Subject: Robot arm for our machine-tending cells

We build loading cells for makers of packing machines and machine tools. Operators work beside them without a fence, so we need a six-axis collaborative arm. We would take 400 a year and can pay up to 25,000 dollars each. Our control cabinet stays ours.

The arm must carry 20 kg at its flange and reach at least 1,500 mm from the base axis to the flange. Some grippers hang off-centre, so allow 58.8 N m about the fourth and fifth axes and 29.4 N m about the sixth. The base must turn half a turn either way at 70°/s or more, and the tool at 160°/s. It should return to a taught point within 0.1 mm. If the power fails, it must hold its load.

It must notice a push of 50 N at the flange, and no single fault may blind it. To reach parts near its foot, the tool must fold back alongside the forearm and still leave 20 mm for a finger. The arm's own cabling must run inside, and we need signals and air at the tool end.

The cells are hosed down, so we ask for IP67. Our hoist limits the arm with its tool to 160 kg.

Our pedestal has four M16 threads on a 170 mm square and two 8 mm pins 190 mm apart. The tool face must be ISO 9409-1-50-4-M6. The cabinet gives 200 V three-phase, 1.5 kW in all, and 24 V.

Please supply each arm with a vacuum head for closed cartons up to 6 kg, with a threefold margin. Our pump holds 0.8 bar below the air. Other tools will use the full 20 kg.

The designer's answer:

## What the load asks of each joint

I number the axes J1 (base) to J6 (flange). The upper arm is 820 mm long, J3 to J5 is 635 and J5 to the flange is 208. Reach is 820 + 635 + 208 = 1,663 mm.

The allowed 58.8 N m at J5 puts the 20 kg at 300 mm from J5, or 92 beyond the flange. I size for that, with the arm stretched out level. The arm's own weight is an estimate until the first one is weighed.

| Joint | Load, N m | Rated, N m |
|---|---|---|
| J2 | 20 × 9.81 × 1.755 + 57 × 9.81 × 0.82 = 803 | 920 |
| J3 | 20 × 9.81 × 0.935 + about 111 own weight = 294 | 345 |
| J4 | 20 × 9.81 × √(0.3² + 0.16²) + about 14 = 81, with J5 bent square and J6 160 mm to the side | 87 |
| J5 | 58.8 + about 10 = 69 | 80 |
| J6 | 29.4 | 52 |

If the arm's own weight comes out 15% higher, J2 needs 872 N m, still under 920. J4 is nearest to its rating. Its 14 N m stand for 9 kg of wrist and J6, and (87 − 67) / (9.81 × 0.16) = 12.7 kg would still do. Both are to be weighed on the first arm. J1 lifts nothing and only works against inertia.

## Choices that shape the arm

| Question | Chosen | Rejected, and why |
|---|---|---|
| Where the motor sits | Frameless motor on the joint's axis, hollow throughout | A boxed 1.5 kW servo, about 130 mm across, beside J2's 214 mm reducer: 344 mm, where the shoulder is now 236 |
| How a push is felt | Torque sensor at each joint's output | Motor current: 20% gear loss on 803 N m hides 161 / 1.663 = 97 N at the flange, and 50 N is asked |
| Link metal | Aluminium castings, about 31 kg | Iron at the same walls adds about 50 kg, and the arm passes 160 kg |
| Wrist | J6 set 160 mm to the side | In line, the tool would run into the forearm as J5 folds |

The 160 mm offset leaves 160 − 58 − 56 = 46 mm between the vacuum head and the forearm. Beside J5, where the forearm's hub stands out 80.5 mm, it leaves 160 − 55 − 80.5 = 24.5 mm under the wrist. An offset of 140 would do for the head, but leave only 4.5 mm there for a finger.

## One drive, built in five reducer sizes

Each joint is a module that is built and tested on the bench. It holds a motor, a spring-applied brake, an encoder, a strain wave reducer and a torque sensor. The circular spline is the output, so the motor makes one turn more than the catalogue ratio.

- J2: 7.2 N m × 161 × 0.8 = 927 N m.
- J3: 2.7 N m × 161 × 0.8 = 348 N m.
- J5 and J6 have 100:1. At 160°/s that means 2,690 rpm at the motor, where 160:1 would need 4,290.

The price aim decides the motors: four kits serve six joints. J1 and J2 share one, and so do J4 and J5.

The brakes hold 16 × 161 = 2,576 N m at J2 and 6 × 161 = 966 at J3. J1 has the same brake with lighter springs, 8 × 161 = 1,288 N m, because a full-reach stop passes through its gear. In a stop, J2's brake can overload its gear too, whose peak is 1,530 N m. It needs lighter springs: 8 N m would still hold 1,288 against 803.

Each encoder reads a ring on the rotor and one on the cable tube, which turns with the output. Wind-up in the gear therefore shows.

Each sensor has four waisted spokes with two full strain-gauge bridges. Each bridge has its own board. The two channels run on separate buses and 5 V rails, and the cabinet compares them. They share one supply board and one socket, where one fault can silence or skew both. Each sensor board therefore checks its 5 V against a reference of its own, and the cabinet stops the arm if either channel falls silent or reports a wrong voltage.

## Keeping the arm's weight off two sensors

At J2 and J3 the weight acts mostly about the joint's own axis. At J1 and J4 it tilts the joint. It can tilt J5 and J6 too, but with a short lever. J2's peak torque alone tilts J1 by 1,530 N m, more than J1's own peak torque of 1,140.

J1 and J4 therefore get a second crossed roller bearing, on a sleeve over the reducer's ring. The sensor drives the hub through a thin spring-steel plate, 0.76 mm at J1 and 0.38 at J4. The plate carries torque but gives way along the axis, so the two bearings hardly strain the sensor.

The forearm covers J4's hub, and its far opening is over 350 mm away, out of reach for a row of screws. A two-piece clamp with a 10° groove draws link and hub together from outside, and a blue band hides it. J1 is joined in the same way. With greased flanks and 10 kN in each screw, J1's clamp presses with 2π × 10 / (tan 15.7° + 0.1) = 165 kN.

## Links: hollow, thin and cast

The rooms inside turn corners between their mouths, so a steel core could not be drawn out. Sand cores can be broken out, and patterns suit 400 sets a year and the price better than dies. The process asks for draft (1.2°), 2.5 mm of stock on milled faces, and mouths wide enough to carry the cores.

Walls are 8 mm at the base, 7 at the shoulder, 5 at the upper arm, 6 at the elbow, 4.5 at the forearm and 5 at the wrist. The upper arm's waist is close to a tube of 53 mm mean radius: π × 53² × 5 = 44 cm³. At J2's peak torque that gives 1,530 / 44 = 35 MPa, under the yield of about 165 for sand-cast A356-T6. Tapped holes can triple it to 105, over the fatigue strength of about 60, so fatigue at their bosses is to be worked out before release.

| Pieces | Material | Main processes |
|---|---|---|
| Six links, connector box | Aluminium A356 | Sand cast, milled, painted |
| Motor housings, rear caps, sleeves, risers | Aluminium 6061-T6 | Turned, drilled |
| Rotor shafts, cable tubes | 42CrMo4 | Turned, hardened, ground |
| Torque sensors, clamp halves | 42CrMo4 | Turned, then milled or slit |
| Hubs, end shields, grease lids, pressure rings | C45 | Turned |
| Flex plates | 301 spring strip | Laser cut |
| Tool flange | Stainless 303 | Turned, drilled |
| Tool plate, vacuum bell, button ring | 6061-T6 | Turned, drilled |
| Round covers | PC-ABS | Moulded |
| Connector plate, cable brackets | Mild steel | Laser cut; brackets bent |
| Gaskets | NBR, foam | Cut from sheet |

Motors, reducers, brakes, encoders, bearings, seals and sockets are bought.

## Cables through six turning joints

The harness runs through every hollow shaft, from a 36 mm bore at J1 to 14 mm at J6. It is held on both sides of a joint and twists in between, over about 280 mm at J1. For 210° that makes 750° a metre, and at J6, with only about 155 mm, 1,350. Robot cables are commonly rated for 360 at most, and every joint passes that. The maker must vouch for these cores, or they need more length to twist in. Motors, encoders and sensor boards are plugged in. A 17-pole socket and an air port sit in the side of the ring behind the flange, where a tool on the face leaves them free.

## Water and grease

Lip seals close the joints. At J1 and J4 they run on the hub's ground and nickel-plated neck. Covers lie on foam, and shoulder screws stop on the casting so that the plastic is not overloaded. O-rings close the clamped links and the tool flange. Each joint has two plugged grease ways that reach the reducer from outside.

## The vacuum head

One 64 mm bellows cup seals on about 58 mm: π/4 × 58² × 0.08 = 211 N, or 7 kg with a margin of three. It draws from the air port behind the flange, by a tube about 100 mm long that turns with it, and takes up that port while it is on. A hose from the forearm could catch, and J5 and J6 would wind it up. The forearm's own outlet is capped, and serves tools that need a second line.

## Assembly and service

1. Bolt the base down and drop in the J1 module, motor first.
2. Fit the second bearing, set it true with a dial gauge, and add riser, spring plate and hub.
3. Clamp on the shoulder. Fit J2, then bolt on the upper arm through its cover opening.
4. Go on in the same way to the flange, threading the harness as each link goes on.
5. Close the covers and bands, grease, test for leaks, and set the zeros at the dimples.

A drive comes out by its sensor end once the next link is off, and at J1 and J4 the hub and second bearing too.

The cabinet stays the buyer's, so a sheet is to come with each arm and give the rules that the cabinet must keep: the power limit, the axis limits, the comparison of the torque channels and the stop on a silent or wrong one. Whether it can keep them is still to be asked.

## Verdict on each target

The model that follows still lacks lighter springs in J2's brake, and what the vacuum line needs to hold a carton without power. Both hold up its release, and so does the open question of fatigue in the upper arm.

| Target | Result |
|---|---|
| 20 kg, and the wrist moments | Met on rated torque, by the table above; the arm's own weight is still an estimate |
| Reach 1,500 mm | Met: 1,663 |
| Base ±180° at 70°/s | Met: ±210° at 80°/s |
| Tool 160°/s | Met: 180°/s |
| Repeat within 0.1 mm | To be tested |
| Hold the load without power | Met at the joints at rest: J2 comes closest once its springs are lighter, with 1,288 N m against 803. Moving stops are then to be tested. Missed at the vacuum head, which drops its carton when the pump stops: its line needs a non-return valve, a tank large enough, by the leakage test, to hold the carton until someone has lifted it off, and a valve that stays open without current |
| 50 N push, no single fault | Push to be tested. Single fault met only if the cabinet keeps its rules, which the buyer has yet to confirm: a fault in one channel shows against the other, and one in the supply board or socket that they share shows as silence or a wrong voltage, and stops the arm |
| Operators beside it, no fence | Not shown: J1 alone can move the flange at 1.4 × 1.663 = 2.3 m/s. Safe contact speeds are to be worked out to ISO/TS 15066 |
| 20 mm for a finger | Met: 46 mm between tool and forearm, with the head's air tube and anything plugged in at the tool end turned away. Beside J5 the wrist passes the forearm with 24.5 mm, and with 23 at the edge of the forearm's hub, where the wrist's blend hangs lower |
| Own cabling inside, signals and air at the tool | Met: 16 cores and a 4 mm air tube run inside to the tool end. The maker has yet to vouch for the cores' twist |
| IP67 | To be tested, and with a water jet too: IP67 covers immersion, not hosing |
| 160 kg | Met with the vacuum head: estimated at 141.5. A 20 kg tool in its place makes about 160, so the buyer is to be asked what his heaviest tool weighs |
| Pedestal and tool face | Pedestal met: 18 mm holes on a 170 mm square, 8 mm pin holes 190 apart. Tool face met on recess, threads, pin and rim: at 104 mm across, a flat flange would take no tool that centres on the standard's 63 mm rim, so its middle is turned to that size and stands 8 mm proud. The height is to be checked against the standard before the first flange is turned; a higher rim does no harm |
| 200 V, 1.5 kW | Voltage met; the 24 V side takes 3.5 A without the tool, which the buyer is to confirm. Power met only with a limit in his controller: J2 and J3 lifting the full load at full speed together would take (803 × 1.4 + 294 × 2.1) / 0.8 = 2.2 kW at their motors' shafts, and J2 alone 1.4. The controller must keep all the shafts together under 1.2 kW, so J2 lifts the full load at 80 × 1.2 / 1.4 = 68°/s. That leaves 0.3 kW for electrical losses, which are to be measured, and the limit lowered if they are higher |
| Cartons of 6 kg | Met at full vacuum with the cup facing down: 7 kg. Leakage through the cardboard is to be tested |
| 25,000 dollars | Not costed; shared motor kits and sand castings serve it |

These weak spots remain open:

- The arm weighs seven times its payload. Steel sensors, large reducers and the second bearings cost that mass.
- Under 20 kg it may sag nearly 3 mm and swing at about 7 Hz. Both are estimates to be tested.
- There are no hard stops. Software limits the axes, and the cabinet's stop circuit also trips at each limit, by the turns counted at both encoder rings, and stays tripped if a count is lost. If the buyer can't give that circuit a safety rating, J1 to J3 need hard stops. The elbow turns from −67° to +247°, not all round.

design.py (build123d, millimetres) builds the pieces and their assembly, and ends with product, the parts list, where each made piece names the folder of its shop programs. Its other words: bodies: what moves as one, the first standing still; joins: how the copies of a body hold; joints: a tree, each at 0 in the pose drawn; couples: gears, screws, belts and cables; cables: drawn only; order: each copy with the way it comes from, and how far; show: about six seconds of the product at work; stands: false if it is held, hung or bolted down; mounted: what a wall, door or bench holds; yearly: how many are made in a year; spec: the ratings, loads, sizes and flows of such a product; drives: what moves each axis; tools: tool points with their payload; unit: two parts of one bought reducer or screw. Part 1 of 4:

FILE: design.py
"""Six-axis collaborative arm, 20 kg payload, with a vacuum head on its flange."""

import math
from bisect import bisect
from collections import defaultdict, namedtuple
from dataclasses import dataclass, replace
from functools import cache
from itertools import accumulate

from build123d import *


# ------------------------------------------------------------------ axes
SHOULDER_HEIGHT = 495
UPPER_ARM = 820
FOREARM = 635
WRIST_OFFSET = 160
WRIST_LENGTH = 208
SWIVEL_POSE, ROLL_POSE, FLANGE_POSE = 10, 10, -15
PAYLOAD_KG = 20

# Where each drive's link ends, along its axis. J6's barrel passes J5's seam with 24.5 to spare, for a finger.
J1_SEAM, J2_SEAM, J3_SEAM, J4_SEAM, J5_SEAM, J6_SEAM = 312, 104, 68, 188, WRIST_OFFSET - 79.5, 156
JOINT_GAP = 1.5

# ------------------------------------------------------------------ shop sizes
STOCK = 2.5  # on machined faces of castings
DRAFT = 1.2
PRINT = 35  # how far a core stands out of its mouth
LEAD_IN = 0.5
EDGE_BREAK = 0.5  # where a milled face meets a casting's skin
SLIP = 0.04  # pilots and spigots, off the shaft
WIDE_SLIP = 0.14  # the same in a casting's bores over 100
TIGHT = 0.015  # bearing seats
DOWEL_PLAY = 0.2  # round the free end of a dowel, in a piece that a spigot centres and clamped faces drive
END_ROOM = 0.3  # behind a rotor's rear bearing, which is bonded where the shaft puts it
SHIM = 0.2  # friction shim on each sensor's hub, and on each edge of a flex plate
CRUSH = 1.4  # a chamfer that squeezes an O-ring into a corner, in cords
BOND_LINE = 0.1  # round a stator, thick enough to follow the warm housing
GASKET, FOAM, GASKET_SET = 2, 2.4, 1.6  # rubber and foam when free, and either when squeezed
PITCH = {2.5: 0.45, 3: 0.5, 4: 0.7, 5: 0.8, 6: 1, 8: 1.25, 10: 1.5, 12: 1.75, 16: 2}
CLEARANCE = {2.5: 2.9, 3: 3.4, 4: 4.5, 5: 5.5, 6: 6.6, 8: 9, 10: 11}
CLOSE_CLEARANCE = {4: 4.3, 6: 6.4}  # ISO 273, fine
CAP_HEAD = {2.5: 4.5, 3: 5.5, 4: 7, 5: 8.5, 6: 10, 8: 13, 10: 16}
COUNTERBORE = {3: 6.5, 4: 8, 5: 9.5, 6: 11, 8: 14.5, 10: 17.5}
WASHER = {5: (5.3, 10, 1), 8: (8.4, 16, 1.6), 10: (10.5, 20, 2)}  # ISO 7089, 300 HV: bore, outside, thickness
SCREW_LENGTHS = (4, 5, 6, 8, 10, 12, 16, *range(20, 70, 5), *range(70, 120, 10))

# ------------------------------------------------------------------ outer bodies
COLUMN_R, COLUMN_WALL, BASE_FLOOR = 102, 8, 14
FOOT, FOOT_CORNER, FOOT_HEIGHT, FOOT_BOLTS, FOOT_HOLE = 210, 20, 24, 170, 18
PAD_X = 106  # the face that carries the connector box
BOX_WIDTH, BOX_HEIGHT, BOX_DEPTH, BOX_CORNER, BOX_WALL, BOX_FLOOR, BOX_MIDDLE = 124, 276, 64, 9, 10, 10, 146
WINDOW_WIDTH, WINDOW_HEIGHT, WINDOW_MIDDLE = 66, 150, 103
PLATE_SHEET, BAND_SHEET, BRACKET_SHEET = 4.76, 1.9, 2.28

SHOULDER_R, SHOULDER_POLE, SHOULDER_WALL, SHOULDER_BLEND = 118, 150, 7, 30
HEAD_R, HEAD_BLEND = 102, 25
WRIST_HUB_R, WRIST_HUB_BLEND = 68, 18
WRIST_BARREL_R, WRIST_R, WRIST_BLEND = 62, 55, 12
ARM_WALL, ELBOW_WALL, FOREARM_WALL, WRIST_WALL = 5, 6, 4.5, 5
ARM_CUP, ELBOW_CUP, WRIST_CUP = 9, 8, 6.5  # the wall of the cup that takes a sensor, and leads its load into the link's shell
ARM_RIBS, RIB, RIB_HEIGHT = (270, 430, 590), 4, 10  # rings inside the upper arm

# Rows: place along the link, near side, far side, half width across the parting, fullness.
ARM_ROWS = [(0, 78, 215, 118, 3), (15, 78, 215, 118, 3), (60, 82, 218, 107, 3), (130, 98, 227, 84, 2.7), (220, 119, 237, 69, 2.4),
            (340, 128, 240, 61, 2.3), (480, 126, 235, 58, 2.3), (620, 116, 223, 58, 2.3), (740, 108, 215, 60, 2.3), (800, 108, 215, 60, 2.3)]
ELBOW_ROWS = [(-210, -65, 65, 65, 2), (-172, -65, 65, 65, 2), (-145, -67, 68, 69, 2), (-108, -69, 80, 75, 2.1), (-60, -73, 104, 83, 2.2),
              (-30, -85, 115, 88, 2.2), (-10, -90, 118, 89, 2.2), (0, -90, 118, 89, 2.2)]
FOREARM_ROWS = [(0, -56, 50, 60, 2), (90, -58, 53, 61, 2), (280, -65, 56, 64, 2), (380, -64, 64, 64, 2), (464, -64, 64, 64, 2)]
ARM_STUD_AT, ARM_STUD_Y, ARM_STUD_SEAT, ARM_STUD_R = 352, 183, 63, 7  # blanked holes for a dress pack, each in a milled seat
ELBOW_STUD_AT, ELBOW_STUD_LEAN, ELBOW_STUD_SEAT = (-65, 15), 30, 85  # another, on top of the elbow
SEAT_MARGIN = 2  # by which the boss under the elbow's cover is wider than the cover
OUTLET_AT, OUTLET_SEAT, OUTLET_WALL = 395, 66, 17  # air outlet on top of the forearm
BOSS_DEPTH = 10  # from these seats to the inner end of their threads
VENT_D = 6  # breather in the forearm's cover

SWIVEL_BAND = (100, 24)  # seat radius, width
ROLL_BAND = (62, 33)
WRIST_BAND = (52, 22)
BAND_TURN = 90
RING_D, RING_BORE, FLANGE_THICKNESS = 104, 84, 9
FLANGE_SPIGOT, FLANGE_BOSS, SEALING_WASHER = 3, (62, 4), 1
HUB_SPIGOT, HUB_PILOT, SLEEVE_LIP, PRESSURE_SPIGOT = 6, 3, 2.5, 3
CENTRING_PLAY = 0.2  # round a second bearing, within which it is set true to its reducer
CLAMP_TAPER, CLAMP_GAP, CLAMP_ROOM, BAND_SLOT = 10, 7, 1.5, 2
FLANGE_CIRCLE, FLANGE_PILOT, FLANGE_RECESS, FLANGE_PIN, TOOL_PILOT = 50, 31.5, 6.5, 6, 5  # ISO 9409-1-50-4-M6
FLANGE_RIM = (63, 8)  # the raised face, on whose rim some tools centre: diameter, height
PORT_D, PORT_PITCH, PORT_HEAD, PORT_FACE, PORT_HEIGHT = 12, 1, (15, 9), (16, 1), 6.5  # the tool's socket and air port, in the far side of the button ring
SOCKET_DEPTH, AIR_PORT_DEPTH, USER_CABLE, AIR_TUBE = 16, 17, 5, 4
CLIP_AT, CLIP_WIDTH, CLIP_SHEET = 24.5, 5, 0.8
TOOL_PLATE_D, TOOL_PLATE, TOOL_SPIGOT_D, TOOL_SPIGOT = 114, 10, 96, 13
PIN_SLOT = (1, FLANGE_PIN + SLIP, 7)  # in the tool plate, along the radius: between its centres, width, depth
BELL_D, BELL_STRAIGHT, BELL_CONE, BELL_LENGTH, NOSE_D = 116, 39, 65, 81, 66
CUP_LENGTH, COUPLING_D, COUPLING_AT, COUPLING_THREAD = 23, 12, 21, 13
CHAMBER, BELL_WALL = (44, 61), 14  # floor and depth of the bell's room, and its wall at the coupling
CUP_THREAD, CUP_STUD, BARB_D, BARB = 16, 18, 9, 14
TUBE_BOW = 32  # how far the head's air tube stands out from the tool's air port

SENSOR_BOARD, SENSOR_BOARD_HOLES, SPACER = (40, 22), [(-16.5, 7.5), (16.5, 7.5)], 3
SUPPLY_BOARD, SUPPLY_BOARD_HOLES, STANDOFF = (84, 64), [(x, y) for x in (-37, 37) for y in (-27, 27)], 10
BOARD_THICKNESS = 1.6
BRACKET_WIDTH, BRACKET_PITCH, TAB_WIDTH, TAB_HEAD, TAB_HEIGHT, TIE_AT = 21, 13, 14, 18, 15, 9.4
PLUG, PLUG_ANGLE, ENCODER_ANGLE, NOTCH = (6, 18, 24), 225, 135, 7  # a motor's mated plug pair, and the way of its lead
LUG_SHEET, LUG_REACH, LUG_HEIGHT, SPOT_FACE = 0.8, 6.5, 6, 1.6
BLADE, BLADE_REACH = (6.3, 9), 5.5  # earth tab for a 6.3 x 0.8 flat receptacle

# On the connector plate, from its middle
POWER_AT, SIGNAL_AT, USER_AT, AIR_AT = (0, -58), (-22, -8), (22, -8), [(-14, -100), (14, -100)]
SUPPLY_AT, POWER_CUTOUT, POWER_SCREWS, FITTING_DEPTH = (0, 48), (66, 35), (83, 32), 14
BATTERY_AT, BATTERY, BATTERY_LUGS = (0, 102), (53, 30, 16), 66


# ------------------------------------------------------------------ holes and screws
def frame(origin, z, x):
    return Plane(origin, x_dir=x, z_dir=z).location


HERE, OVER = Location(), Rot(180, 0, 0)
Holes = namedtuple("Holes", "what kind d depth places fine", defaults=[0])  # each goes down from its place; fine: the pitch of a fine thread


def circle_of(across, angles, z=0):
    """Places on a bolt circle."""
    return [Rot(0, 0, a) * Pos(across / 2, 0, z) for a in angles]


def around(radius, angles, z):
    """Places on a cylinder, looking outward."""
    return [Rot(0, 0, a) * Pos(radius, 0, z) * Rot(0, 90, 0) for a in angles]


def spaced(count, first=0):
    return [first + 360 * k / count for k in range(count)]


def seen_from(at, holes):
    return [h._replace(places=[at * p for p in h.places]) for h in holes]


@dataclass
class Screws:
    """A set of like screws. Their spots lie in the face that is tapped, z toward the heads.

    Cap screws are of grade 12.9. Threads are set with a medium locker, which also seals the holes that are tapped through a wall.
    Earth screws go in dry, and the covers' screws have a dry patch, which is harmless to the plastic."""

    what: str
    d: float
    spots: list
    grip: float  # with the washer
    hold: float = 1.5  # least thread in use, in diameters
    standard: str = "ISO4762"
    washers: bool = False

    @property
    def length(self):
        return next(n for n in SCREW_LENGTHS if n >= self.grip + self.hold * self.d)

    @property
    def piece(self):
        return f"{ {'ISO4762': 'Screw', 'ISO7380': 'Button screw', 'ISO10642': 'Sunk screw', 'DIN923': 'Shoulder screw'}[self.standard]} M{self.d}x{self.length}"

    def heads(self, at=HERE):
        return [at * s * Pos(0, 0, self.grip) for s in self.spots]

    def tapped(self, through=0):
        depth = through or math.ceil(self.length - self.grip + 1.5 * PITCH[self.d] + 0.3)
        return Holes(self.what, "tap through" if through else "tap", self.d, depth, self.spots)

    def passing(self, thickness=None):
        thickness = thickness or self.grip
        return Holes(self.what, "drill", CLEARANCE[self.d], thickness, [s * Pos(0, 0, thickness) for s in self.spots])

    def sunk(self, thickness):
        clear = self.passing(thickness)
        if self.standard == "ISO10642":
            return [clear._replace(kind="countersink", d=self.d, places=self.heads(), depth=self.grip + 0.5)]
        across, deeper = (WASHER[self.d][1] + 1, WASHER[self.d][2]) if self.washers else (COUNTERBORE[self.d], 0)
        return [clear, clear._replace(kind="counterbore", d=across, depth=thickness - self.grip + deeper)]


def zero_mark(place):
    """Two such dimples face each other across a joint at its zero. They give the motor's turn, and the absolute encoder the rest"""
    return Holes("zero mark", "drill", 2.5, 1.5, [place])


def drill(*sets):
    """Cuts sets of holes in the part that is being built. Threads are plain, at the major diameter."""
    for h in sets:
        r, top = h.d / 2, 1
        if h.kind == "tap":
            core, foot = r - PITCH[h.d] / 2, h.depth + 3 * PITCH[h.d]
            side = [(r, top), (r, -h.depth), (core, -h.depth), (core, -foot)]
        elif h.kind == "countersink":
            rim, core = 1.12 * h.d + 0.1, CLEARANCE[h.d] / 2
            side = [(rim + top, top), (core, core - rim), (core, -h.depth)]
        else:
            side = [(r, top), (r, -h.depth - {"ream": 1, "counterbore": 0}.get(h.kind, 0.4))]
        tool = barrel([(0, top), *side, (0, side[-1][1])])
        add([tool.moved(p) for p in h.places], mode=Mode.SUBTRACT)


# ------------------------------------------------------------------ outlines and lofts
class R(float):
    """As a corner's third number: a radius. A plain number there is a chamfer."""


def broken(corners):
    """For each corner of a closed outline: where it starts, its middle if it is round, and where it ends."""
    out = []
    for before, here, after in zip(corners[-1:] + corners[:-1], corners, corners[1:] + corners[:1]):
        p = Vector(*here[:2])
        if len(here) == 2:
            out.append((p, None, p))
            continue
        u, v = ((Vector(*q[:2]) - p).normalized() for q in (before, after))
        half, size = math.radians(u.get_angle(v)) / 2, here[2]
        if isinstance(size, R):
            out.append((p + u * (size / math.tan(half)), p + (u + v).normalized() * (size / math.sin(half) - size), p + v * (size / math.tan(half))))
        else:
            out.append((p + u * size, None, p + v * size))
    return out


def outline(corners, plane=Plane.XZ):
    """The face within corners (radius, z)."""
    edges, parts = [], broken(list(corners))
    for (start, middle, end), (onward, _, _) in zip(parts, parts[1:] + parts[:1]):
        if middle is not None:
            edges.append(Edge.make_three_point_arc(*map(plane.from_local_coords, (start, middle, end))))
        elif (end - start).length > 1e-6:
            edges.append(Edge.make_line(*map(plane.from_local_coords, (start, end))))
        if (onward - end).length > 1e-6:
            edges.append(Edge.make_line(*map(plane.from_local_coords, (end, onward))))
    return Face(Wire(edges))


def barrel(corners, at=HERE):
    return Solid.revolve(outline(corners), 360, Axis.Z).moved(at)


def annulus(bore, across, z0, z1, edge=0.4):
    return [(bore / 2, z0, edge), (across / 2, z0, edge), (across / 2, z1, edge), (bore / 2, z1, edge)]


def face_groove(ring, z, way):
    """The corners of an O-ring's groove in a face, from the inside outward. way: 1 if the metal lies above the face."""
    bore, cord = ring
    r, half, floor = (bore + cord) / 2, 0.7 * cord, z + way * 0.72 * cord
    return [(r - half, z), (r - half, floor), (r + half, floor), (r + half, z)]


def in_groove(ring, z, way):
    return Pos(0, 0, z + way * 0.36 * ring[1])


def rim_groove(groove):
    """The section of an O-ring's groove in a rim."""
    middle, width, root = groove
    return outline([(r, middle + s * width / 2) for r, s in ((root / 2, -1), (root, -1), (root, 1), (root / 2, 1))])


def arch(x, y0, y1, high, fullness):
    """One half of a link's section, from parting to parting; it leans in by the draft."""
    y, half, lean = (y0 + y1) / 2, (y1 - y0) / 2, math.tan(math.radians(DRAFT)) * abs(high)
    turns = [k * math.pi / 400 for k in range(401)]
    rise = [math.sin(t) ** (2 / fullness) if 0 < k < 400 else 0 for k, t in enumerate(turns)]
    fine = [Vector(x, y + (half - lean * r) * math.copysign(abs(math.cos(t)) ** (2 / fullness), math.cos(t)), high * r) for t, r in zip(turns, rise)]
    run = [0, *accumulate((b - a).length for a, b in zip(fine, fine[1:]))]
    spots = [(bisect(run, s := run[-1] * k / 12) - 1, s) for k in range(1, 12)]
    points = [fine[0], *(fine[i] + (fine[i + 1] - fine[i]) * ((s - run[i]) / (run[i + 1] - run[i])) for i, s in spots), fine[-1]]
    ways = [Vector(0, -lean, way * high).normalized() * (run[-1] / 12) for way in (1, -1)]
    return Edge.make_spline(points, ways, parameters=list(range(13)), scale=False)


def even(rows, count=26):
    """Rows at even steps, on curves that pass through the given ones and never overshoot them."""
    steps = [b[0] - a[0] for a, b in zip(rows, rows[1:])]
    rates = [[(v - u) / h for u, v in zip(a, b)] for a, b, h in zip(rows, rows[1:], steps)]
    slopes = [rates[0], *([2 * p * q / (p + q) if p * q > 0 else 0 for p, q in zip(a, b)] for a, b in zip(rates, rates[1:])), rates[-1]]
    out = []
    for i in range(count):
        s, k = i * sum(steps) / (count - 1), 0
        while k < len(steps) - 1 and s > steps[k]:
            s, k = s - steps[k], k + 1
        t, h = s / steps[k], steps[k]
        out.append([(1 + 2 * t) * (1 - t) ** 2 * a + t * (1 - t) ** 2 * h * p + t * t * (3 - 2 * t) * b + t * t * (t - 1) * h * q
                    for a, b, p, q in zip(rows[k], rows[k + 1], slopes[k], slopes[k + 1])])
    return out


def hull(rows, wall=0, hub=0):
    """A smooth body along X through rows, or the room within its wall. hub -1 or 1 closes the first or last row with a half turn about Y."""
    rows = even([(x, y0 + wall, y1 - wall, high - wall, n) for x, y0, y1, high, n in rows])
    solid = Solid.make_loft([Wire([arch(x, y0, y1, side * high, n) for side in (1, -1)]) for x, y0, y1, high, n in rows])
    if not hub:
        return solid
    end = rows[0] if hub < 0 else rows[-1]
    sides = [f for f in solid.faces() if not (f.is_planar and abs(f.center().X - end[0]) < 1e-3)]
    return Solid(Shell([*sides, Face.revolve(arch(*end), 180, Axis((end[0], 0, 0), (0, hub, 0)))]))


def ring_rib(rows, wall, x):
    """A rib that runs round the inside of a link."""
    _, y0, y1, high, _ = min(even(rows, 81), key=lambda row: abs(row[0] - x))
    with BuildPart() as rib:
        with BuildSketch(Plane.YZ.offset(x)), Locations(((y0 + y1) / 2, 0)):
            Rectangle(y1 - y0 + 20, 2 * high + 20)
            Circle(min((y1 - y0) / 2, high) - wall - RIB_HEIGHT, mode=Mode.SUBTRACT)
        extrude(amount=RIB / 2, both=True)
        fillet(rib.edges().filter_by(GeomType.CIRCLE), RIB / 3)
    return rib.part


def blended(one, other, radius):
    both = one.fuse(other)
    return both.solid().fillet(radius, new_edges(one, other, combined=both))


def blended_halves(one, other, radius):
    """The same for a link with a parting line: one half is blended, and mirrored."""
    one, other = (body.split(Plane.XY).solid() for body in (one, other))
    both = one.fuse(other)
    half = both.solid().fillet(radius, [e for e in new_edges(one, other, combined=both) if e.center().Z > 0.01])
    return half.fuse(half.mirror(Plane.XY))


# ------------------------------------------------------------------ the drives
# In a drive's own frame z runs toward the output, and z = 0 is the back of the rotor's front bearing. The harness comes and goes on the side of -x.
Bearing = namedtuple("Bearing", "name bore across width")


def bond_screw(place):
    return Screws("bond", 4, [place], LUG_SHEET, 1.3, "ISO7380")


@dataclass(eq=False)
class Motor:
    """A frameless servo motor with its shaft, brake and encoder. Joints of like size share all of it.

    Housing, end shield, brake, encoder and rear cap each stand in a pilot of the one before, and all come off with their screws."""

    name: str
    rating: str
    stator_d: float
    stator_bore: float
    stack: float
    winding: float
    body_d: float
    front: Bearing
    rear: Bearing
    tail: Bearing  # of the cable tube
    seal: tuple  # shaft seal: land, outside, width
    bore: float
    tube_bore: float
    shield: float
    brake: tuple  # outside, length, disc, N m
    brake_circle: float
    lead: float  # of the stator
    screws: tuple  # end shield, brake, wave generator
    shaft_end: float
    output_face: float
    bracket: tuple  # radius of the tab, of the screws

    def __post_init__(self):
        self.stack_front = -self.winding - 2
        self.stack_rear = self.stack_front - self.stack
        self.shield_spigot = 3
        self.housing_end = self.stack_rear - self.winding - 2 - self.shield_spigot
        self.rear_seat = self.housing_end + self.shield_spigot - self.rear.width
        self.shield_back = self.housing_end - self.shield
        self.shield_rim = self.shield_back - 1.5
        self.brake_back = self.shield_back - self.brake[1]
        self.encoder_back = self.brake_back - 7
        self.cap_floor = self.encoder_back - 5
        self.tail_seat = self.cap_floor - self.tail.width
        self.back = self.tail_seat - 2
        self.pilot_d = self.body_d + 1
        self.seal_seat = self.front.width + 1.5
        self.nose = self.seal_seat + self.seal[2] + 1
        self.magnet_seat = self.front.bore + 1
        self.flats = self.rear.bore - 3
        self.code_d, self.rear_pilot, self.rear_r = self.flats + 11, self.flats + 17, self.brake[0] / 2
        self.cap_flat = self.rear_pilot / 2 + 5.5
        self.tube_d, self.tube_end = self.tail.bore, self.output_face + round(self.tail.bore / 4)
        self.spigot_d = round(self.tube_bore + 6)
        self.wave_recess = self.seal[0] + 2
        self.shield_screws = Screws("end shield", self.screws[0], [p * OVER for p in circle_of((self.stator_d + self.body_d) / 2, spaced(6, 30), self.housing_end)], self.housing_end - self.shield_rim)
        self.brake_screws = Screws("brake", self.screws[1], [p * OVER for p in circle_of(self.brake_circle, (45, 135, 270), self.shield_back)], self.shield_back - self.back, 1.3)
        self.wave_screws = Screws("wave generator", self.screws[2], circle_of((self.seal[0] + self.bore) / 2, spaced(6), self.shaft_end), 4, 1.2)
        self.bracket_screws = Screws("harness bracket", 3, [Pos(self.bracket[1], s * BRACKET_PITCH / 2) for s in (-1, 1)], BRACKET_SHEET, 1.2)
        self.back_frame = Rot(0, 0, 90) * Pos(0, 0, self.back) * OVER
        self.key_at = around(self.body_d / 2, [0], self.stack_front - self.stack / 2)[0]
        # Each ring's set screw is reached from the side before the next piece goes on.
        self.code_screws = [Holes("code ring", "tap through", 2.5, (self.code_d - bore) / 2, around(self.code_d / 2, [0], z))
                            for bore, z in ((self.flats, self.brake_back - 3), (self.tube_d, self.encoder_back - 2.6))]
        beside = self.rear_r + PLUG[0] / 2
        self.notch_at = circle_of(2 * beside, [PLUG_ANGLE], self.shield_rim)[0]
        self.plug_at = self.notch_at * Pos(0, 0, -9)
        self.bond_screw = bond_screw(self.notch_at * Pos(0, 14) * Rot(0, 0, -90) * OVER)
        self.tab_screw = bond_screw(circle_of(2 * beside + 6, [180], self.shield_rim)[0] * Rot(0, 0, -90) * OVER)
        self.brake_socket = circle_of(2 * beside - 2, [PLUG_ANGLE - round(math.degrees(14 / self.rear_r))], self.brake_back + 8)[0]
        self.encoder_socket = circle_of(2 * beside, [ENCODER_ANGLE], self.brake_back - 3.5)[0]


LARGE = Motor("large", "1500 W 7.2 N m 200 V 7 A", 140, 92, 38, 11, 159, Bearing("6812", 60, 78, 10), Bearing("6811", 55, 72, 9), Bearing("6708", 40, 50, 6),
              (58, 72, 8), 44, 36, 9, (118, 26, 86, 16), 100, 5.5, (5, 4, 4), 42, 75, (15.5, 50))
MEDIUM = Motor("medium", "850 W 2.7 N m 200 V 4.5 A", 115, 74, 20, 7, 132, Bearing("6810", 50, 65, 7), Bearing("6809", 45, 58, 7), Bearing("6706", 30, 37, 4),
               (48, 60, 7), 34, 26, 8, (94, 20, 66, 6), 77, 5, (4, 4, 4), 34, 61, (11, 39.5))
SMALL = Motor("small", "400 W 1.15 N m 200 V 2.3 A", 80, 54, 18, 6, 92, Bearing("6808", 40, 52, 7), Bearing("6807", 35, 47, 7), Bearing("6705", 25, 32, 4),
              (38, 48, 4), 27, 21.5, 6, (70, 18, 54, 2), 62, 3.5, (3, 3, 2.5), 21, 40, (9.5, 29.5))
MINI = Motor("mini", "250 W 0.8 N m 200 V 1.6 A", 64, 44, 22, 5, 76, Bearing("6806", 30, 42, 7), Bearing("6805", 25, 37, 7), Bearing("6703", 17, 23, 4),
             (28, 38, 4), 19, 14, 6, (54, 18, 40, 1.2), 47, 3.5, (3, 3, 2.5), 21, 40, (5.5, 23))


@dataclass(eq=False)
class Support:
    """At J1 and J4 a second crossed roller bearing stands on the reducer's ring, and takes the arm's weight and tilt past reducer and sensor.

    The sensor drives its inner ring through a riser and a flex plate. The ring carries a hub, against which a two-piece clamp
    with a tapered groove draws the next link. The band hides it all."""

    name: str
    bore: float
    outer: float  # height of the outer ring
    bolts: tuple  # of the inner ring: circle, thread
    grease_seal: tuple  # in the sleeve: outside, width
    plate: float  # thickness of the flex plate
    pressure_ring: float
    spigot_d: float
    neck_r: float
    tip_r: float
    flange: float
    lip: float  # of the clamp
    screw: tuple  # across the clamp's gap: radius, seat, thread
    dowel: float
    band: tuple


@dataclass(eq=False)
class Drive:
    """A hollow strain wave reducer of one catalogue size, with its motor housing and torque sensor."""

    size: int
    motor: Motor
    across: float
    flange: float  # top of the motor housing's flange
    ring: float  # height of the reducer's fixed ring
    fixed_bolts: tuple  # circle, thread
    output_d: float
    output_bolts: tuple
    seal_width: float
    sensor: float
    spoke_width: float  # at the waist
    hub_r: float
    hub_bolts: tuple  # circle, thread, count
    dowel: float
    floor: float  # of the driven piece, or of the hub
    board_y: float
    cord: float  # of the O-rings
    face_rings: tuple  # O-rings in the output face: outside its screws, under the lid
    ways: tuple  # angles at which grease goes in and out
    retained: float  # angle of the first of three screws that hold reducer and motor together
    grams: tuple  # flexspline side, output side, wave generator
    washers: bool = False  # where the hub's screws bear on a casting
    seat: float = 0
    support: Support = None

    def __post_init__(self):
        m, s = self.motor, self.support
        self.face = m.output_face
        self.ring_top, self.hub_face = self.flange + self.ring, self.face + self.sensor
        self.rim = self.seam = self.face - 1
        self.clamped = retained_at = self.ring_top
        self.floor_face = self.hub_face + self.floor
        self.hub_heads = self.floor_face - self.hub_bolts[1] - 0.5
        self.lead_r = max(self.hub_r + 3.5, 28.5)
        if s:
            self.sleeve_top = self.hub_face - 2
            self.clamped, retained_at = self.sleeve_top + s.outer, self.sleeve_top - m.screws[0] - 5
            self.inner_top = self.clamped + 0.5 + HUB_PILOT
            self.plate_top = self.inner_top + s.plate
            self.hub_foot, self.hub_heads = self.plate_top + SHIM, self.plate_top + s.pressure_ring
            self.rim = self.clamped + self.fixed_bolts[1] + 0.5 + self.seal_width
            self.clamp_foot = self.rim + JOINT_GAP + 0.5
            self.split = self.clamp_foot + s.lip + s.flange
            self.shoulder = self.split + s.flange + s.lip + 0.5
            self.seam, self.floor_face = self.shoulder - s.band[1] - JOINT_GAP, self.split + HUB_SPIGOT
            self.land_d = min(self.output_d, 2 * s.neck_r)
            self.hub_pilot, self.lead_r = self.land_d - 6, (self.hub_r - 1 + s.bore / 2) / 2
        self.next_face = self.seam + JOINT_GAP
        self.shim_seat = self.hub_face - SHIM
        self.spline_r = self.size * 1.27
        self.well_d, self.seal_d, self.recess_d = self.across + 1, self.across + 4, self.output_d + 0.3
        self.housing_spigot, self.lid_d = self.output_d - 6, self.output_bolts[0] - self.output_bolts[1] - 2.5
        self.lid_face, self.lid_top, self.spoke_foot = self.face + 1.5, m.tube_end + 1, self.face + 2
        self.rim_r = (self.output_bolts[0] - COUNTERBORE[self.output_bolts[1]]) / 2 - 1.25
        self.spoke_r, self.spoke_length = (self.rim_r + self.hub_r) / 2, self.rim_r - self.hub_r
        self.groove = (self.face + 2 * self.cord + 0.3, {1.5: 2, 2: 2.65}[self.cord], self.output_d - 1.5 * self.cord + 0.25)  # middle, width, root
        self.way_d, self.way_z, self.way_r = 4 if self.size > 25 else 3, (self.seat + self.flange) / 2, round(self.spline_r + 4)
        circle, d = self.fixed_bolts
        self.fixed_screws = Screws("reducer", d, circle_of(circle, spaced(12, 15), self.seat), self.clamped - self.seat)
        self.seat_ring = self.fixed_screws.tapped().depth + 3 * PITCH[d] + d / 2 + 1 - self.seat
        self.clock_at = circle_of(circle, [0], self.seat)[0]
        self.retaining_screws = Screws("retaining", m.screws[0], circle_of(circle, spaced(3, self.retained), self.flange), retained_at - self.flange)
        circle, d = self.output_bolts
        self.output_screws = Screws("reducer output", d, circle_of(circle, spaced(12, 15), self.face), self.sensor - d - 1.5, 1.1)
        circle, d, count = self.hub_bolts
        self.hub_screws = Screws("sensor hub", d, circle_of(circle, spaced(count), self.shim_seat), self.hub_heads - self.shim_seat, 1, washers=self.washers)
        self.dowel_at = circle_of(circle, [180 + 180 / count], self.hub_face)[0]
        self.bond_screw = bond_screw(circle_of(circle + 19, [180 + 180 / count], self.floor_face)[0] * Rot(0, 0, 90))
        self.leads = circle_of(2 * self.lead_r, spaced(2, 150), self.floor_face)
        self.boards = [Rot(0, 0, a) * Pos(0, self.board_y, self.floor_face) for a in spaced(2)]
        self.board_screws = Screws("sensor board", 2.5, [b * Pos(p) for b in self.boards for p in SENSOR_BOARD_HOLES], SPACER + BOARD_THICKNESS, 1.3)


SWIVEL = Support("Swivel", 120, 18, (132, 6), (170, 5), 0.76, 6, 146, 80, 85.5, 7, 4.5, (92, 13.5, 6), 4, SWIVEL_BAND)
ROLL = Support("Roll", 66, 14, (74, 4), (96, 4), 0.38, 3, 84, 47, 52, 6, 4, (57, 9.5, 4), 3, ROLL_BAND)
SIZE_45 = Drive(45, LARGE, 190, 19, 36, (180, 6), 162, (140, 8), 7, 18, 6, 47, (76, 10, 8), 6, 11, 42, 2, ((153, 2), (120, 2)), (240, 300), 30, (2300, 4100, 1200), seat=9, support=SWIVEL)
SIZE_50 = Drive(50, LARGE, 214, 12, 39, (200, 8), 178, (154, 8), 10, 24, 5, 47, (76, 10, 8), 6, 20, 42, 2, ((168, 2), (133, 2)), (30, 90), 60, (3500, 5200, 1500), washers=True)
SIZE_40 = Drive(40, MEDIUM, 170, 10, 31, (158, 6), 142, (124, 6), 9, 18, 4, 36, (56, 8, 8), 5, 20, 28, 2, ((134, 2), (106, 2)), (270, 330), 60, (1800, 2800, 800), washers=True)
SIZE_25 = Drive(25, SMALL, 110, 7, 19, (102, 4), 90, (78, 4), 7, 12, 3, 25, (41, 5, 8), 3, 11, 22.5, 1.5, ((85, 1), (66, 1.5)), (98, 188), 30, (500, 720, 220), washers=True)
SIZE_20 = Drive(20, MINI, 90, 12, 17, (84, 3), 75, (65, 3), 6, 10, 2.5, 21, (35, 4, 8), 3, 8, 22.5, 1.5, ((70.5, 1), (53.5, 1.5)), (180, 240), 30, (290, 470, 130))
ROLL_25 = replace(SIZE_25, seal_width=6, washers=False, support=ROLL)
DRIVES = (SIZE_45, SIZE_50, SIZE_40, SIZE_25, SIZE_20)
# J1 holds no weight, so its brake is the large one with lighter springs. A stop from full speed at full reach then takes 12 degrees, and puts 1070 N m through the gear.
SWIVEL_BRAKE = 8

# Each drive's frame in the link that holds it, and in the link that it turns.
J1_IN_BASE = frame((0, 0, J1_SEAM - SIZE_45.seam), (0, 0, 1), (-1, 0, 0))
J1_IN_SHOULDER = frame((0, 0, J1_SEAM - SIZE_45.seam - SHOULDER_HEIGHT), (0, 0, 1), (0, 1, 0))
J2_IN_SHOULDER = frame((0, J2_SEAM - SIZE_50.rim, 0), (0, 1, 0), (0, 0, 1))
J2_IN_ARM = frame(J2_IN_SHOULDER.position, (0, 1, 0), (-1, 0, 0))
J3_IN_ELBOW = frame((0, J3_SEAM + SIZE_40.rim, 0), (0, -1, 0), (1, 0, 0))
J3_IN_ARM = Pos(UPPER_ARM, 0, 0) * J3_IN_ELBOW
J4_IN_ELBOW = frame((ROLL_25.seam - J4_SEAM, 0, 0), (-1, 0, 0), (0, 1, 0))
J4_IN_FOREARM = Pos(FOREARM, 0, 0) * J4_IN_ELBOW
J5_IN_FOREARM = frame((0, J5_SEAM - SIZE_25.rim, 0), (0, 1, 0), (-1, 0, 0))
J5_HOUSING_TURN = Rot(0, 0, 180)  # brings the grease ways clear of the forearm
J5_IN_WRIST = frame(J5_IN_FOREARM.position, (0, 1, 0), (1, 0, 0))
J6_IN_WRIST = frame((SIZE_20.rim - J6_SEAM, WRIST_OFFSET, 0), (-1, 0, 0), (0, -1, 0))
FLANGE_FACE = WRIST_LENGTH - J6_SEAM + SIZE_20.rim  # in J6's frame
RING_END = FLANGE_FACE - FLANGE_RIM[1] - FLANGE_THICKNESS


# ------------------------------------------------------------------ made pieces of a drive
def dowel_length(j):
    return {3: 8, 5: 12, 6: 12}[j.dowel]


def housing_profile(j):
    m, c = j.motor, LEAD_IN
    pilot, spigot, seal = (m.pilot_d - (WIDE_SLIP if m.pilot_d > 100 else SLIP)) / 2, j.flange + 1.5, m.seal[1] / 2
    nose = [(j.spline_r - 2.5, spigot), (j.spline_r - 2.5, m.nose, c)] if m.nose > spigot else []
    return [(seal, max(m.nose, spigot), c), (seal, m.seal_seat), (seal - 1.5, m.seal_seat), (seal - 1.5, m.front.width),
            (m.front.across / 2, m.front.width), (m.front.across / 2, 0, c), (m.stator_d / 2 - 1, 0), (m.stator_d / 2 - 1, m.stack_front),
            (m.stator_d / 2, m.stack_front), (m.stator_d / 2, m.housing_end, c), (m.body_d / 2, m.housing_end, c), (m.body_d / 2, j.seat - 9),
            (pilot, j.seat - 8), (pilot, j.seat), (j.across / 2, j.seat, c), (j.across / 2, j.flange, c),
            ((j.housing_spigot - SLIP) / 2, j.flange), ((j.housing_spigot - SLIP) / 2, spigot, 0.4), *nose]


def housing_holes(j):
    """Each grease way runs in through the flange, and comes up under the flexspline, which leads the grease to the wave generator."""
    m, spigot = j.motor, j.flange + 1.5
    return [j.fixed_screws.passing(j.flange - j.seat), j.retaining_screws.tapped(j.flange - j.seat), m.shield_screws.tapped(),
            Holes("clocking dowel", "drill", j.dowel + DOWEL_PLAY, j.dowel, [j.clock_at * OVER]),
            Holes("stator key", "tap through", 4, (m.body_d - m.stator_d) / 2, [m.key_at]),
            Holes("grease port", "counterbore", j.way_d, spigot - j.way_z + j.way_d / 2 + 0.1, circle_of(2 * j.way_r, j.ways, spigot)),
            Holes("grease way", "drill", j.way_d, j.across / 2 - j.way_r - 0.5, around(j.across / 2, j.ways, j.way_z))]


def make_motor_housing(j):
    with BuildPart() as part:
        revolve(outline(housing_profile(j)), Axis.Z)
        drill(*housing_holes(j))
    return part.part


def shaft_profile(m):
    """The seal's land is thinner than the front bearing's seat, so the bearing passes it freely."""
    front, rear, land, c = (m.front.bore + TIGHT) / 2, (m.rear.bore + TIGHT) / 2, m.seal[0] / 2, LEAD_IN
    collar, magnet, shoulder, end = m.front.bore / 2 + 1.75, (m.magnet_seat - SLIP) / 2, m.rear.bore / 2 + 1.75, m.brake_back - 5
    return [(m.bore / 2, m.shaft_end, 0.3), (m.bore / 2, end, 0.3), ((m.flats - SLIP) / 2, end, 0.4), ((m.flats - SLIP) / 2, m.brake_back - 1),
            (m.rear.bore / 2 - 0.5, m.brake_back - 1, 0.3), (m.rear.bore / 2 - 0.5, m.rear_seat - 1), (rear, m.rear_seat), (rear, m.rear_seat + m.rear.width),
            (shoulder, m.rear_seat + m.rear.width), (shoulder, m.stack_rear - 1), (magnet, m.stack_rear - 1, c), (magnet, m.stack_front),
            (collar, m.stack_front), (collar, 0), (front, 0), (front, m.front.width), (land, m.seal_seat), (land, m.shaft_end, c)]


def shaft_flats(m):
    """Across the two flats that drive the brake disc, and where they end."""
    return m.flats + 0.4, m.shield_back + 0.5


def make_rotor_shaft(m):
    across, end = shaft_flats(m)
    with BuildPart() as part:
        revolve(outline(shaft_profile(m)), Axis.Z)
        with Locations(*[(0, s * (across / 2 + 3), end) for s in (-1, 1)]):
            Box(m.rear.bore, 6, 50, align=(Align.CENTER, Align.CENTER, Align.MAX), mode=Mode.SUBTRACT)
        drill(m.wave_screws.tapped())
    return part.part


def shield_profile(m):
    front, lip, spigot, pilot = m.housing_end + m.shield_spigot, m.rear.across / 2 - 1.75, (m.stator_d - SLIP) / 2, m.rear_r + SLIP / 2
    return [(m.rear.across / 2, front, LEAD_IN), (m.rear.across / 2, m.rear_seat - END_ROOM), (lip, m.rear_seat - END_ROOM), (lip, m.shield_back, 0.3),
            (pilot, m.shield_back), (pilot, m.shield_rim, 0.3), (m.body_d / 2, m.shield_rim, LEAD_IN), (m.body_d / 2, m.housing_end, 0.3), (spigot, m.housing_end), (spigot, front, LEAD_IN)]


def shield_holes(m):
    front = m.housing_end + m.shield_spigot
    return [m.shield_screws.passing(), m.brake_screws.tapped(front - m.shield_back), *[s.tapped(front - m.shield_rim) for s in (m.bond_screw, m.tab_screw)]]


def make_end_shield(m):
    """The stator's lead, with its plug on, is laid into the open notch."""
    with BuildPart() as part:
        revolve(outline(shield_profile(m)), Axis.Z)
        with BuildSketch(m.notch_at), Locations((15, 0)):
            SlotCenterToCenter(30, NOTCH)
        extrude(amount=20, mode=Mode.SUBTRACT)
        drill(*shield_holes(m))
    return part.part


def cap_profile(m):
    lip, seat = m.tail.across / 2 - 0.8, (m.tail.across - TIGHT) / 2
    return [(m.rear_pilot / 2, m.encoder_back, 0.3), (m.rear_pilot / 2, m.cap_floor), (seat, m.cap_floor, 0.3), (seat, m.tail_seat),
            (lip, m.tail_seat), (lip, m.back, 0.3), (m.rear_r, m.back, LEAD_IN), (m.rear_r, m.encoder_back, LEAD_IN)]


def cap_holes(m):
    thickness = m.encoder_back - m.back
    return [m.brake_screws.passing()._replace(depth=thickness), *seen_from(m.back_frame, [m.bracket_screws.tapped()])]


def make_rear_cap(m):
    """It holds the cable tube's bearing next to the code ring, and the harness bracket. The harness passes its flat."""
    with BuildPart() as part:
        revolve(outline(cap_profile(m)), Axis.Z)
        split(bisect_by=Plane.YZ.offset(-m.cap_flat))
        drill(*cap_holes(m))
    return part.part


def tube_profile(m):
    return annulus(m.tube_bore, m.tube_d - SLIP, m.tail_seat, m.tube_end, 0.4)


def make_cable_tube(m):
    with BuildPart() as part:
        revolve(outline(tube_profile(m)), Axis.Z)
    return part.part


def lid_profile(j):
    m, rim, foot = j.motor, (j.lid_d - SLIP) / 2, j.face - 2.45
    bore, seat, hub = m.tube_bore / 2, m.tube_d / 2, m.tube_d / 2 + 2
    return [(bore, j.lid_top, 0.4), (bore, m.tube_end), (seat, m.tube_end), (seat, foot, LEAD_IN), (rim, foot, 0.4), (rim, j.lid_face), (hub, j.lid_face), (hub, j.lid_top, 0.3)]


def make_grease_lid(j):
    """It shuts the gear's room, centres the sensor's rim on the reducer and carries the cable tube, so that the spokes bear torque and nothing shunts them."""
    with BuildPart() as part:
        revolve(outline(lid_profile(j)), Axis.Z)
    return part.part


def sensor_profile(j):
    m, c = j.motor, LEAD_IN
    spigot, bore, room, ledge = (m.spigot_d - SLIP) / 2, m.tube_bore / 2, m.tube_d / 2 + 2.5, j.rim_r + 0.25
    return [(bore, j.hub_face + 3, 1), (bore, j.lid_top + 0.5), (room, j.lid_top + 0.5), (room, j.spoke_foot, c), (ledge, j.spoke_foot), (ledge, j.lid_face),
            (j.lid_d / 2, j.lid_face), (j.lid_d / 2, j.face, 0.4), (j.output_d / 2, j.face, 0.3), (j.output_d / 2, j.hub_face - 1, 0.8), (j.hub_r - 0.5, j.hub_face - 1),
            (j.hub_r - 0.5, j.shim_seat), (spigot, j.shim_seat), (spigot, j.hub_face + 3, c)]


def slot_angle(j):
    """Half the angle between the end centres of a slot."""
    return 45 - math.degrees(math.asin((j.spoke_width + j.spoke_length) / 2 / j.spoke_r))


def sensor_slots(j, less=0):
    """The four slots that leave four waisted spokes. At rated torque the bridges give 0.7 to 1.1 mV/V; at peak torque the waists bear 190 to 290 MPa."""
    with BuildSketch() as slots:
        for angle in spaced(4, 45):
            SlotArc(Edge.make_circle(j.spoke_r, start_angle=angle - slot_angle(j), end_angle=angle + slot_angle(j)), j.spoke_length - 2 * less)
    return slots.sketch


def sensor_holes(j):
    return [*j.output_screws.sunk(j.sensor - 1), j.hub_screws.tapped(j.shim_seat - j.spoke_foot),
            Holes("dowel", "ream", j.dowel, dowel_length(j) - j.dowel + 1 - SHIM, [j.dowel_at * Pos(0, 0, -SHIM)])]


def make_torque_sensor(j):
    """Its rim takes an O-ring only where the next link turns with it. J4 has J5's sensor, with the groove left empty."""
    with BuildPart() as part:
        revolve(outline(sensor_profile(j)), Axis.Z)
        if not j.support:
            revolve(rim_groove(j.groove), Axis.Z, mode=Mode.SUBTRACT)
        extrude(Pos(0, 0, j.face) * sensor_slots(j), j.sensor + 2, mode=Mode.SUBTRACT)
        drill(*sensor_holes(j))
    return part.part


def make_harness_bracket(m):
    tab, t = m.bracket[0], BRACKET_SHEET
    with BuildPart() as part:
        extrude(outline([(tab, 0, R(2 * t)), (m.bracket[1] + 5, 0), (m.bracket[1] + 5, t), (tab + t, t, R(t)), (tab + t, TAB_HEIGHT), (tab, TAB_HEIGHT)]), TAB_WIDTH / 2, both=True)
        with Locations((m.bracket[1], 0, t / 2)):
            Box(10, BRACKET_WIDTH, t)
        with Locations((tab + t / 2, 0, TAB_HEIGHT - 2)):
            Box(t, TAB_HEAD, 4)
        drill(m.bracket_screws.passing())
    return part.part


def make_board(size, holes, hole_d):
    with BuildPart() as part:
        with BuildSketch():
            Rectangle(*size)
            with Locations(*holes):
                Circle(hole_d / 2, mode=Mode.SUBTRACT)
        extrude(amount=BOARD_THICKNESS)
    return part.part


def make_sensor_board():
    return make_board(SENSOR_BOARD, SENSOR_BOARD_HOLES, 2.7)


def make_supply_board():
    return make_board(SUPPLY_BOARD, SUPPLY_BOARD_HOLES, 3.2)


# ------------------------------------------------------------------ pieces that a sensor drives
def floor_holes(j):
    """In the floor of whatever a sensor drives. The gauges' plugs pass the lead holes."""
    fit = ("drill", j.dowel + DOWEL_PLAY) if j is SIZE_20 else ("ream", j.dowel)  # the button ring's bore is turned, in another set-up than this hole
    bolted = [] if j.support else [*j.hub_screws.sunk(SHIM + j.floor), Holes("dowel", *fit, j.dowel, [j.dowel_at * OVER])]
    holes = [*bolted, Holes("gauge lead", "drill", 7, j.floor, j.leads), j.board_screws.tapped(j.floor if j.floor < 10 else 0)]
    if j is SIZE_20:  # beyond J6 there is no 200 V, and clips hold the lines
        return holes
    return [*holes, *seen_from(Pos(0, 0, j.floor_face), [j.motor.bracket_screws.tapped()]), j.bond_screw.tapped()]


def cup_inside(j):
    """The centre bore and the recess that takes the sensor."""
    bore = j.motor.spigot_d / 2
    return [(bore, j.floor_face, 1), (bore, j.hub_face, LEAD_IN), (j.recess_d / 2, j.hub_face), (j.recess_d / 2, j.next_face, 0.8)]


def corner_inset(cord):
    """How far an O-ring's middle lies from the two faces of its corner."""
    return CRUSH * cord * (1 - math.sqrt(0.5))

def sleeve_profile(j):
    (across, width), c = j.support.grease_seal, LEAD_IN
    bore, out, low, high, ledge = j.output_d / 2 + 0.5, j.seal_d / 2 - 0.15, j.ring_top - SLEEVE_LIP, j.sleeve_top + SLEEVE_LIP, j.ring_top + 0.5 + width
    pilot, loose = (j.across + SLIP) / 2, (j.across + CENTRING_PLAY) / 2
    return [(bore, j.sleeve_top, c), (bore, ledge), (across / 2, ledge), (across / 2, j.ring_top, 0.3), (pilot, j.ring_top), (pilot, low, 0.4),
            (out, low, c), (out, high, c), (loose, high, 0.4), (loose, j.sleeve_top)]


def sleeve_holes(j):
    length, (passing, heads) = j.sleeve_top - j.ring_top, j.retaining_screws.sunk(j.sleeve_top - j.flange)
    return [j.fixed_screws.passing(j.sleeve_top - j.seat)._replace(d=CLOSE_CLEARANCE[j.fixed_screws.d], depth=length), passing._replace(depth=length), heads]


def make_bearing_sleeve(j):
    """Its lip seal runs on the reducer's hardened and ground output ring, and keeps the gear's grease from the gauges."""
    with BuildPart() as part:
        revolve(outline(sleeve_profile(j)), Axis.Z)
        drill(*sleeve_holes(j))
    return part.part


def riser_profile(j):
    return annulus(j.motor.spigot_d, 2 * j.hub_r - 1, j.hub_face, j.inner_top - SHIM, 0.3)


def riser_holes(j):
    """Its own dowel is pressed in at the top. The foot of that hole is opened up for the sensor's dowel, so that the spigot alone centres it."""
    height = j.inner_top - SHIM - j.hub_face
    return [j.hub_screws.passing(height + SHIM), Holes("dowel", "ream through", j.dowel, height, [j.dowel_at * Pos(0, 0, height)]),
            Holes("sensor's dowel", "drill", j.dowel + DOWEL_PLAY, j.dowel, [j.dowel_at * OVER])]


def make_riser(j):
    """It brings the sensor's hub up to the level of the second bearing's inner ring."""
    with BuildPart() as part:
        revolve(outline(riser_profile(j)), Axis.Z)
        drill(*riser_holes(j))
    return part.part


def holed_ring(bore, across, holes):
    """A flat ring. holes: pairs of places and diameter."""
    with BuildSketch() as sketch:
        Circle(across / 2)
        Circle(bore / 2, mode=Mode.SUBTRACT)
        for places, d in holes:
            with Locations(*[tuple(p.position)[:2] for p in places]):
                Circle(d / 2, mode=Mode.SUBTRACT)
    return sketch.sketch


def hub_pattern(j):
    return [(j.hub_screws.spots, CLEARANCE[j.hub_screws.d]), ([j.dowel_at], j.dowel + DOWEL_PLAY)]


def rim_pattern(j):
    return [(ring_screws(j).spots, CLEARANCE[j.support.bolts[1]]), ([bearing_dowel_at(j)], j.support.dowel + 1)]


def make_flex_plate(j):
    """It carries the torque from the sensor to the hub, and gives way along the axis and in tilt, so that the two bearings don't strain the sensor.

    Its rim has no pilot, and is clamped where it comes to lie. It is 14 kN/mm stiff along the axis at J1 and 3.7 at J4: a step of 0.1 between riser
    and bearing locks in 1.4 and 0.4 kN. With that step and peak torque, the lead holes' edges bear about 450 and 600 MPa, in strip of 1400."""
    with BuildPart() as part:
        extrude(holed_ring(j.motor.spigot_d + 0.2, j.hub_pilot - 1, [*hub_pattern(j), *rim_pattern(j), (j.leads, 6)]), j.support.plate)
    return part.part


def pressure_ring_profile(j):
    spigot, bore, out, foot = (j.motor.spigot_d - SLIP) / 2, j.motor.spigot_d / 2 - 2, j.hub_r - 0.5, j.plate_top - PRESSURE_SPIGOT
    return [(bore, j.hub_heads, 1), (bore, foot, 1), (spigot, foot, LEAD_IN), (spigot, j.plate_top), (out, j.plate_top, 0.3), (out, j.hub_heads, 0.3)]


def pressure_ring_holes(j):
    thickness = j.support.pressure_ring
    return [j.hub_screws.passing()._replace(depth=thickness), Holes("dowel", "drill", j.dowel + DOWEL_PLAY, thickness, [j.dowel_at * Pos(0, 0, j.hub_heads - j.hub_face)])]


def make_pressure_ring(j):
    """It centres the flex plate on the riser, and clamps its inner edge."""
    with BuildPart() as part:
        revolve(outline(pressure_ring_profile(j)), Axis.Z)
        drill(*pressure_ring_holes(j))
    return part.part


def flank(j, r):
    """The height of the tapered flank that the clamp bears on. It is flat enough to lock itself."""
    return j.split - j.support.flange + (r - j.support.neck_r) * math.tan(math.radians(CLAMP_TAPER))


def hub_profile(j):
    s, bore, c = j.support, j.motor.spigot_d / 2, LEAD_IN
    land, pilot, skirt, ceiling = j.land_d / 2, (j.hub_pilot + SLIP) / 2, j.inner_top + 0.5 - HUB_PILOT, j.floor_face - j.floor
    spigot = (s.spigot_d - (WIDE_SLIP if s.spigot_d > 100 else SLIP)) / 2
    return [(bore, j.floor_face, 1), (bore, ceiling, 1), (s.bore / 2, ceiling, R(1.5)), (s.bore / 2, j.hub_foot, 0.4), (pilot, j.hub_foot, R(0.5)), (pilot, skirt, 0.4),
            (land - 0.8, skirt), (land, skirt + 2), (land, flank(j, land)), (s.tip_r, flank(j, s.tip_r), 0.3), (s.tip_r, j.split, 0.3), (spigot, j.split), (spigot, j.floor_face, c)]


def ring_screws(j):
    circle, d = j.support.bolts
    return Screws("inner ring", d, circle_of(circle, spaced(12, 15), j.inner_top), j.floor_face - d - 0.5 - j.inner_top)


def link_dowel_at(j):
    return circle_of(j.support.spigot_d / 2 + j.support.tip_r + 2, [0], j.split)[0]


def bearing_dowel_at(j):
    return circle_of(j.support.bolts[0], [0], j.inner_top)[0]


def hub_holes(j):
    d, (passing, heads) = j.support.dowel, ring_screws(j).sunk(j.floor_face - j.inner_top)
    return [*floor_holes(j), passing._replace(depth=j.floor_face - j.hub_foot), heads, Holes("link dowel", "ream", d, d + 0.5, [link_dowel_at(j)]),
            Holes("bearing dowel", "drill", d + 0.1, d, [bearing_dowel_at(j) * Pos(0, 0, j.hub_foot - j.inner_top) * OVER])]


def make_hub(j):
    """It stands on the rim of the flex plate, clear of all that the sensor carries. The joint seal runs on its neck, which is ground and plated with hard nickel."""
    with BuildPart() as part:
        revolve(outline(hub_profile(j)), Axis.Z)
        drill(*hub_holes(j))
    return part.part


def clamp_groove(j):
    """Bore, radius of the groove's floor, and height of its flat flank. The room at bore and floor takes up 0.26 of slack between the flanges."""
    s = j.support
    return s.neck_r + CLAMP_ROOM, s.tip_r + CLAMP_ROOM, j.split + s.flange


def clamp_profile(j):
    s, (bore, root, flat) = j.support, clamp_groove(j)
    return [(bore, flat + s.lip, 0.3), (bore, flat), (root, flat), (root, flank(j, root)), (bore, flank(j, bore)), (bore, j.clamp_foot, 0.3),
            (s.band[0], j.clamp_foot, LEAD_IN), (s.band[0], flat + s.lip, LEAD_IN)]


def clamp_screw(j):
    """Both flanks are coated with MoS2 paste. Tightened to 10 kN at J1 and 5 kN at J4, the two screws then press the flanges together with about 165 and 80 kN.

    Dry, at a friction of 0.3, it would still be 79 and 39; a stop asks for 40 and 27. A gap under 4.5 between the halves shows a set that is out of size."""
    r, seat, d = j.support.screw
    return Screws("clamp", d, [frame((r, -CLAMP_GAP / 2, j.split), (0, 1, 0), (1, 0, 0))], seat + CLAMP_GAP / 2, 1.3)


def band_screws(j):
    """The band's seams lie a quarter turn from the clamp's gaps."""
    r, width = j.support.band
    near = round(math.degrees(6 / r), 1)
    return Screws("band", 3, around(r, [BAND_TURN + a for a in (-near, near, 180 - near, 180 + near)], j.next_face + width / 2), BAND_SHEET, 1.3, "ISO7380")


def clamp_holes(j):
    """Each half passes one screw and takes the other's thread, which is deep enough for the halves to close by all their room.

    The head's pocket is set outward, so that it opens cleanly; two holes hold the half for slitting."""
    (r, seat, d), outside, screw, band = j.support.screw, j.support.band[0], clamp_screw(j), band_screws(j)
    top, thread = math.ceil(math.sqrt(outside**2 - (r - COUNTERBORE[d] / 2) ** 2)), screw.tapped()
    return [Holes("clamp", "drill", CLEARANCE[d], seat - CLAMP_GAP / 2, [screw.spots[0] * Pos(0, 0, CLAMP_GAP) * OVER]),
            Holes("clamp", "counterbore", COUNTERBORE[d] + 4, top - seat, [screw.spots[0] * Pos(2.2, 0, top + CLAMP_GAP / 2)]),
            *seen_from(Rot(0, 0, 180), [thread._replace(depth=thread.depth + 2 * CLAMP_ROOM)]), band.tapped()._replace(places=band.spots[:2]),
            Holes("fixture", "drill", CLEARANCE[4], 2 * (j.split - j.clamp_foot), [p * OVER for p in circle_of(outside + clamp_groove(j)[1], (50, 130), j.clamp_foot)])]


def make_clamp_half(j):
    with BuildPart() as part:
        revolve(outline(clamp_profile(j)), Axis.Z)
        split(bisect_by=Plane.ZX.offset(CLAMP_GAP / 2))
        drill(*clamp_holes(j))
    return part.part


def band_half(band):
    """Width, angle left open at each end, and the angle of the two slots from the ends."""
    return band[1] - 0.6, math.degrees(0.3 / band[0]), round(math.degrees(6 / band[0]), 1)


def make_band_half(band):
    """Its slots follow the clamp's halves to wherever they come to bear."""
    (width, gap, near), r = band_half(band), band[0]
    with BuildPart() as part:
        section = outline([(r, -width / 2), (r + BAND_SHEET, -width / 2), (r + BAND_SHEET, width / 2), (r, width / 2)], Plane.XZ.rotated((0, 0, gap)))
        revolve(section, Axis.Z, 180 - 2 * gap)
        with BuildSketch(*around(r, (near, 180 - near), 0)):
            SlotCenterToCenter(BAND_SLOT, CLEARANCE[3], rotation=90)
        extrude(amount=2 * BAND_SHEET, both=True, mode=Mode.SUBTRACT)
    return part.part


def wrist_band_profile():
    return annulus(2 * WRIST_BAND[0] + 0.1, 2 * WRIST_R + 1, 0, WRIST_BAND[1], 0.6)


def make_wrist_band():
    with BuildPart() as part:
        revolve(outline(wrist_band_profile()), Axis.Z)
    return part.part


FLANGE_SCREWS = Screws("tool flange", 4, circle_of((RING_D + RING_BORE) / 2, spaced(8), RING_END), FLANGE_THICKNESS - 4.5)
TOOL_SCREWS = Screws("ISO 9409 tool", 6, circle_of(FLANGE_CIRCLE, spaced(4, 45), FLANGE_FACE), TOOL_PLATE + TOOL_SPIGOT - 9, 1)
BELL_AT = FLANGE_FACE + TOOL_PLATE
BELL_SCREWS = Screws("bell", 4, around(TOOL_SPIGOT_D / 2, spaced(3, 150), BELL_AT + 5.5), (BELL_D - TOOL_SPIGOT_D) / 2 - 0.3, 1.5, "ISO10642")
BUTTONS = around(RING_D / 2, (-22.5, 22.5), SIZE_20.floor_face + 5.5)
TOOL_PIN_AT = Pos(0, FLANGE_CIRCLE / 2, FLANGE_FACE)
# The tool's two lines leave J6's tube in a bend, pass a clip each, and run straight out to their ports. One screw holds both clips, on a spacer.
ToolLine = namedtuple("ToolLine", "port clip d depth angle layer")
TOOL_LINES = (ToolLine("Media coupling", "Cable clip", USER_CABLE, SOCKET_DEPTH, 202.5, 0), ToolLine("Tool air port", "Tube clip", AIR_TUBE, AIR_PORT_DEPTH, 157.5, 1))
TOOL_PORTS = around(RING_D / 2 - PORT_FACE[1], [line.angle for line in TOOL_LINES], SIZE_20.floor_face + PORT_HEIGHT)
COUPLING_SEAT = around(BELL_D / 2 - PORT_FACE[1], [TOOL_LINES[1].angle], BELL_AT + COUPLING_AT)[0]  # in line with the air port
CLIP_SCREW = Screws("clips", 2.5, [Pos(-CLIP_AT, 0, SIZE_20.floor_face)], SPACER + 2 * CLIP_SHEET, 1.3)
TOOL_CORD = 1.5
TOOL_GROOVE = (BELL_AT + TOOL_SPIGOT - 2.8, 2, TOOL_SPIGOT_D - 2.3)


def ring_profile():
    j = SIZE_20
    return [(RING_BORE / 2, RING_END, CRUSH * TOOL_CORD), (RING_BORE / 2, j.floor_face), *cup_inside(j), (RING_D / 2, j.next_face, 0.8), (RING_D / 2, RING_END, 0.8)]


def ring_holes():
    return [*floor_holes(SIZE_20), FLANGE_SCREWS.tapped(), Holes("button", "tap through", 8, (RING_D - RING_BORE) / 2, BUTTONS),
            CLIP_SCREW.tapped(SIZE_20.floor), zero_mark(around(RING_D / 2, [210], SIZE_20.next_face + 4)[0])]


def port_holes(port):
    """A spot face for the port's seal, and its thread."""
    return [Holes("tool port", "counterbore", *PORT_FACE, [port * Pos(0, 0, PORT_FACE[1])]), Holes("tool port", "tap through", PORT_D, (RING_D - RING_BORE) / 2, [port], PORT_PITCH)]
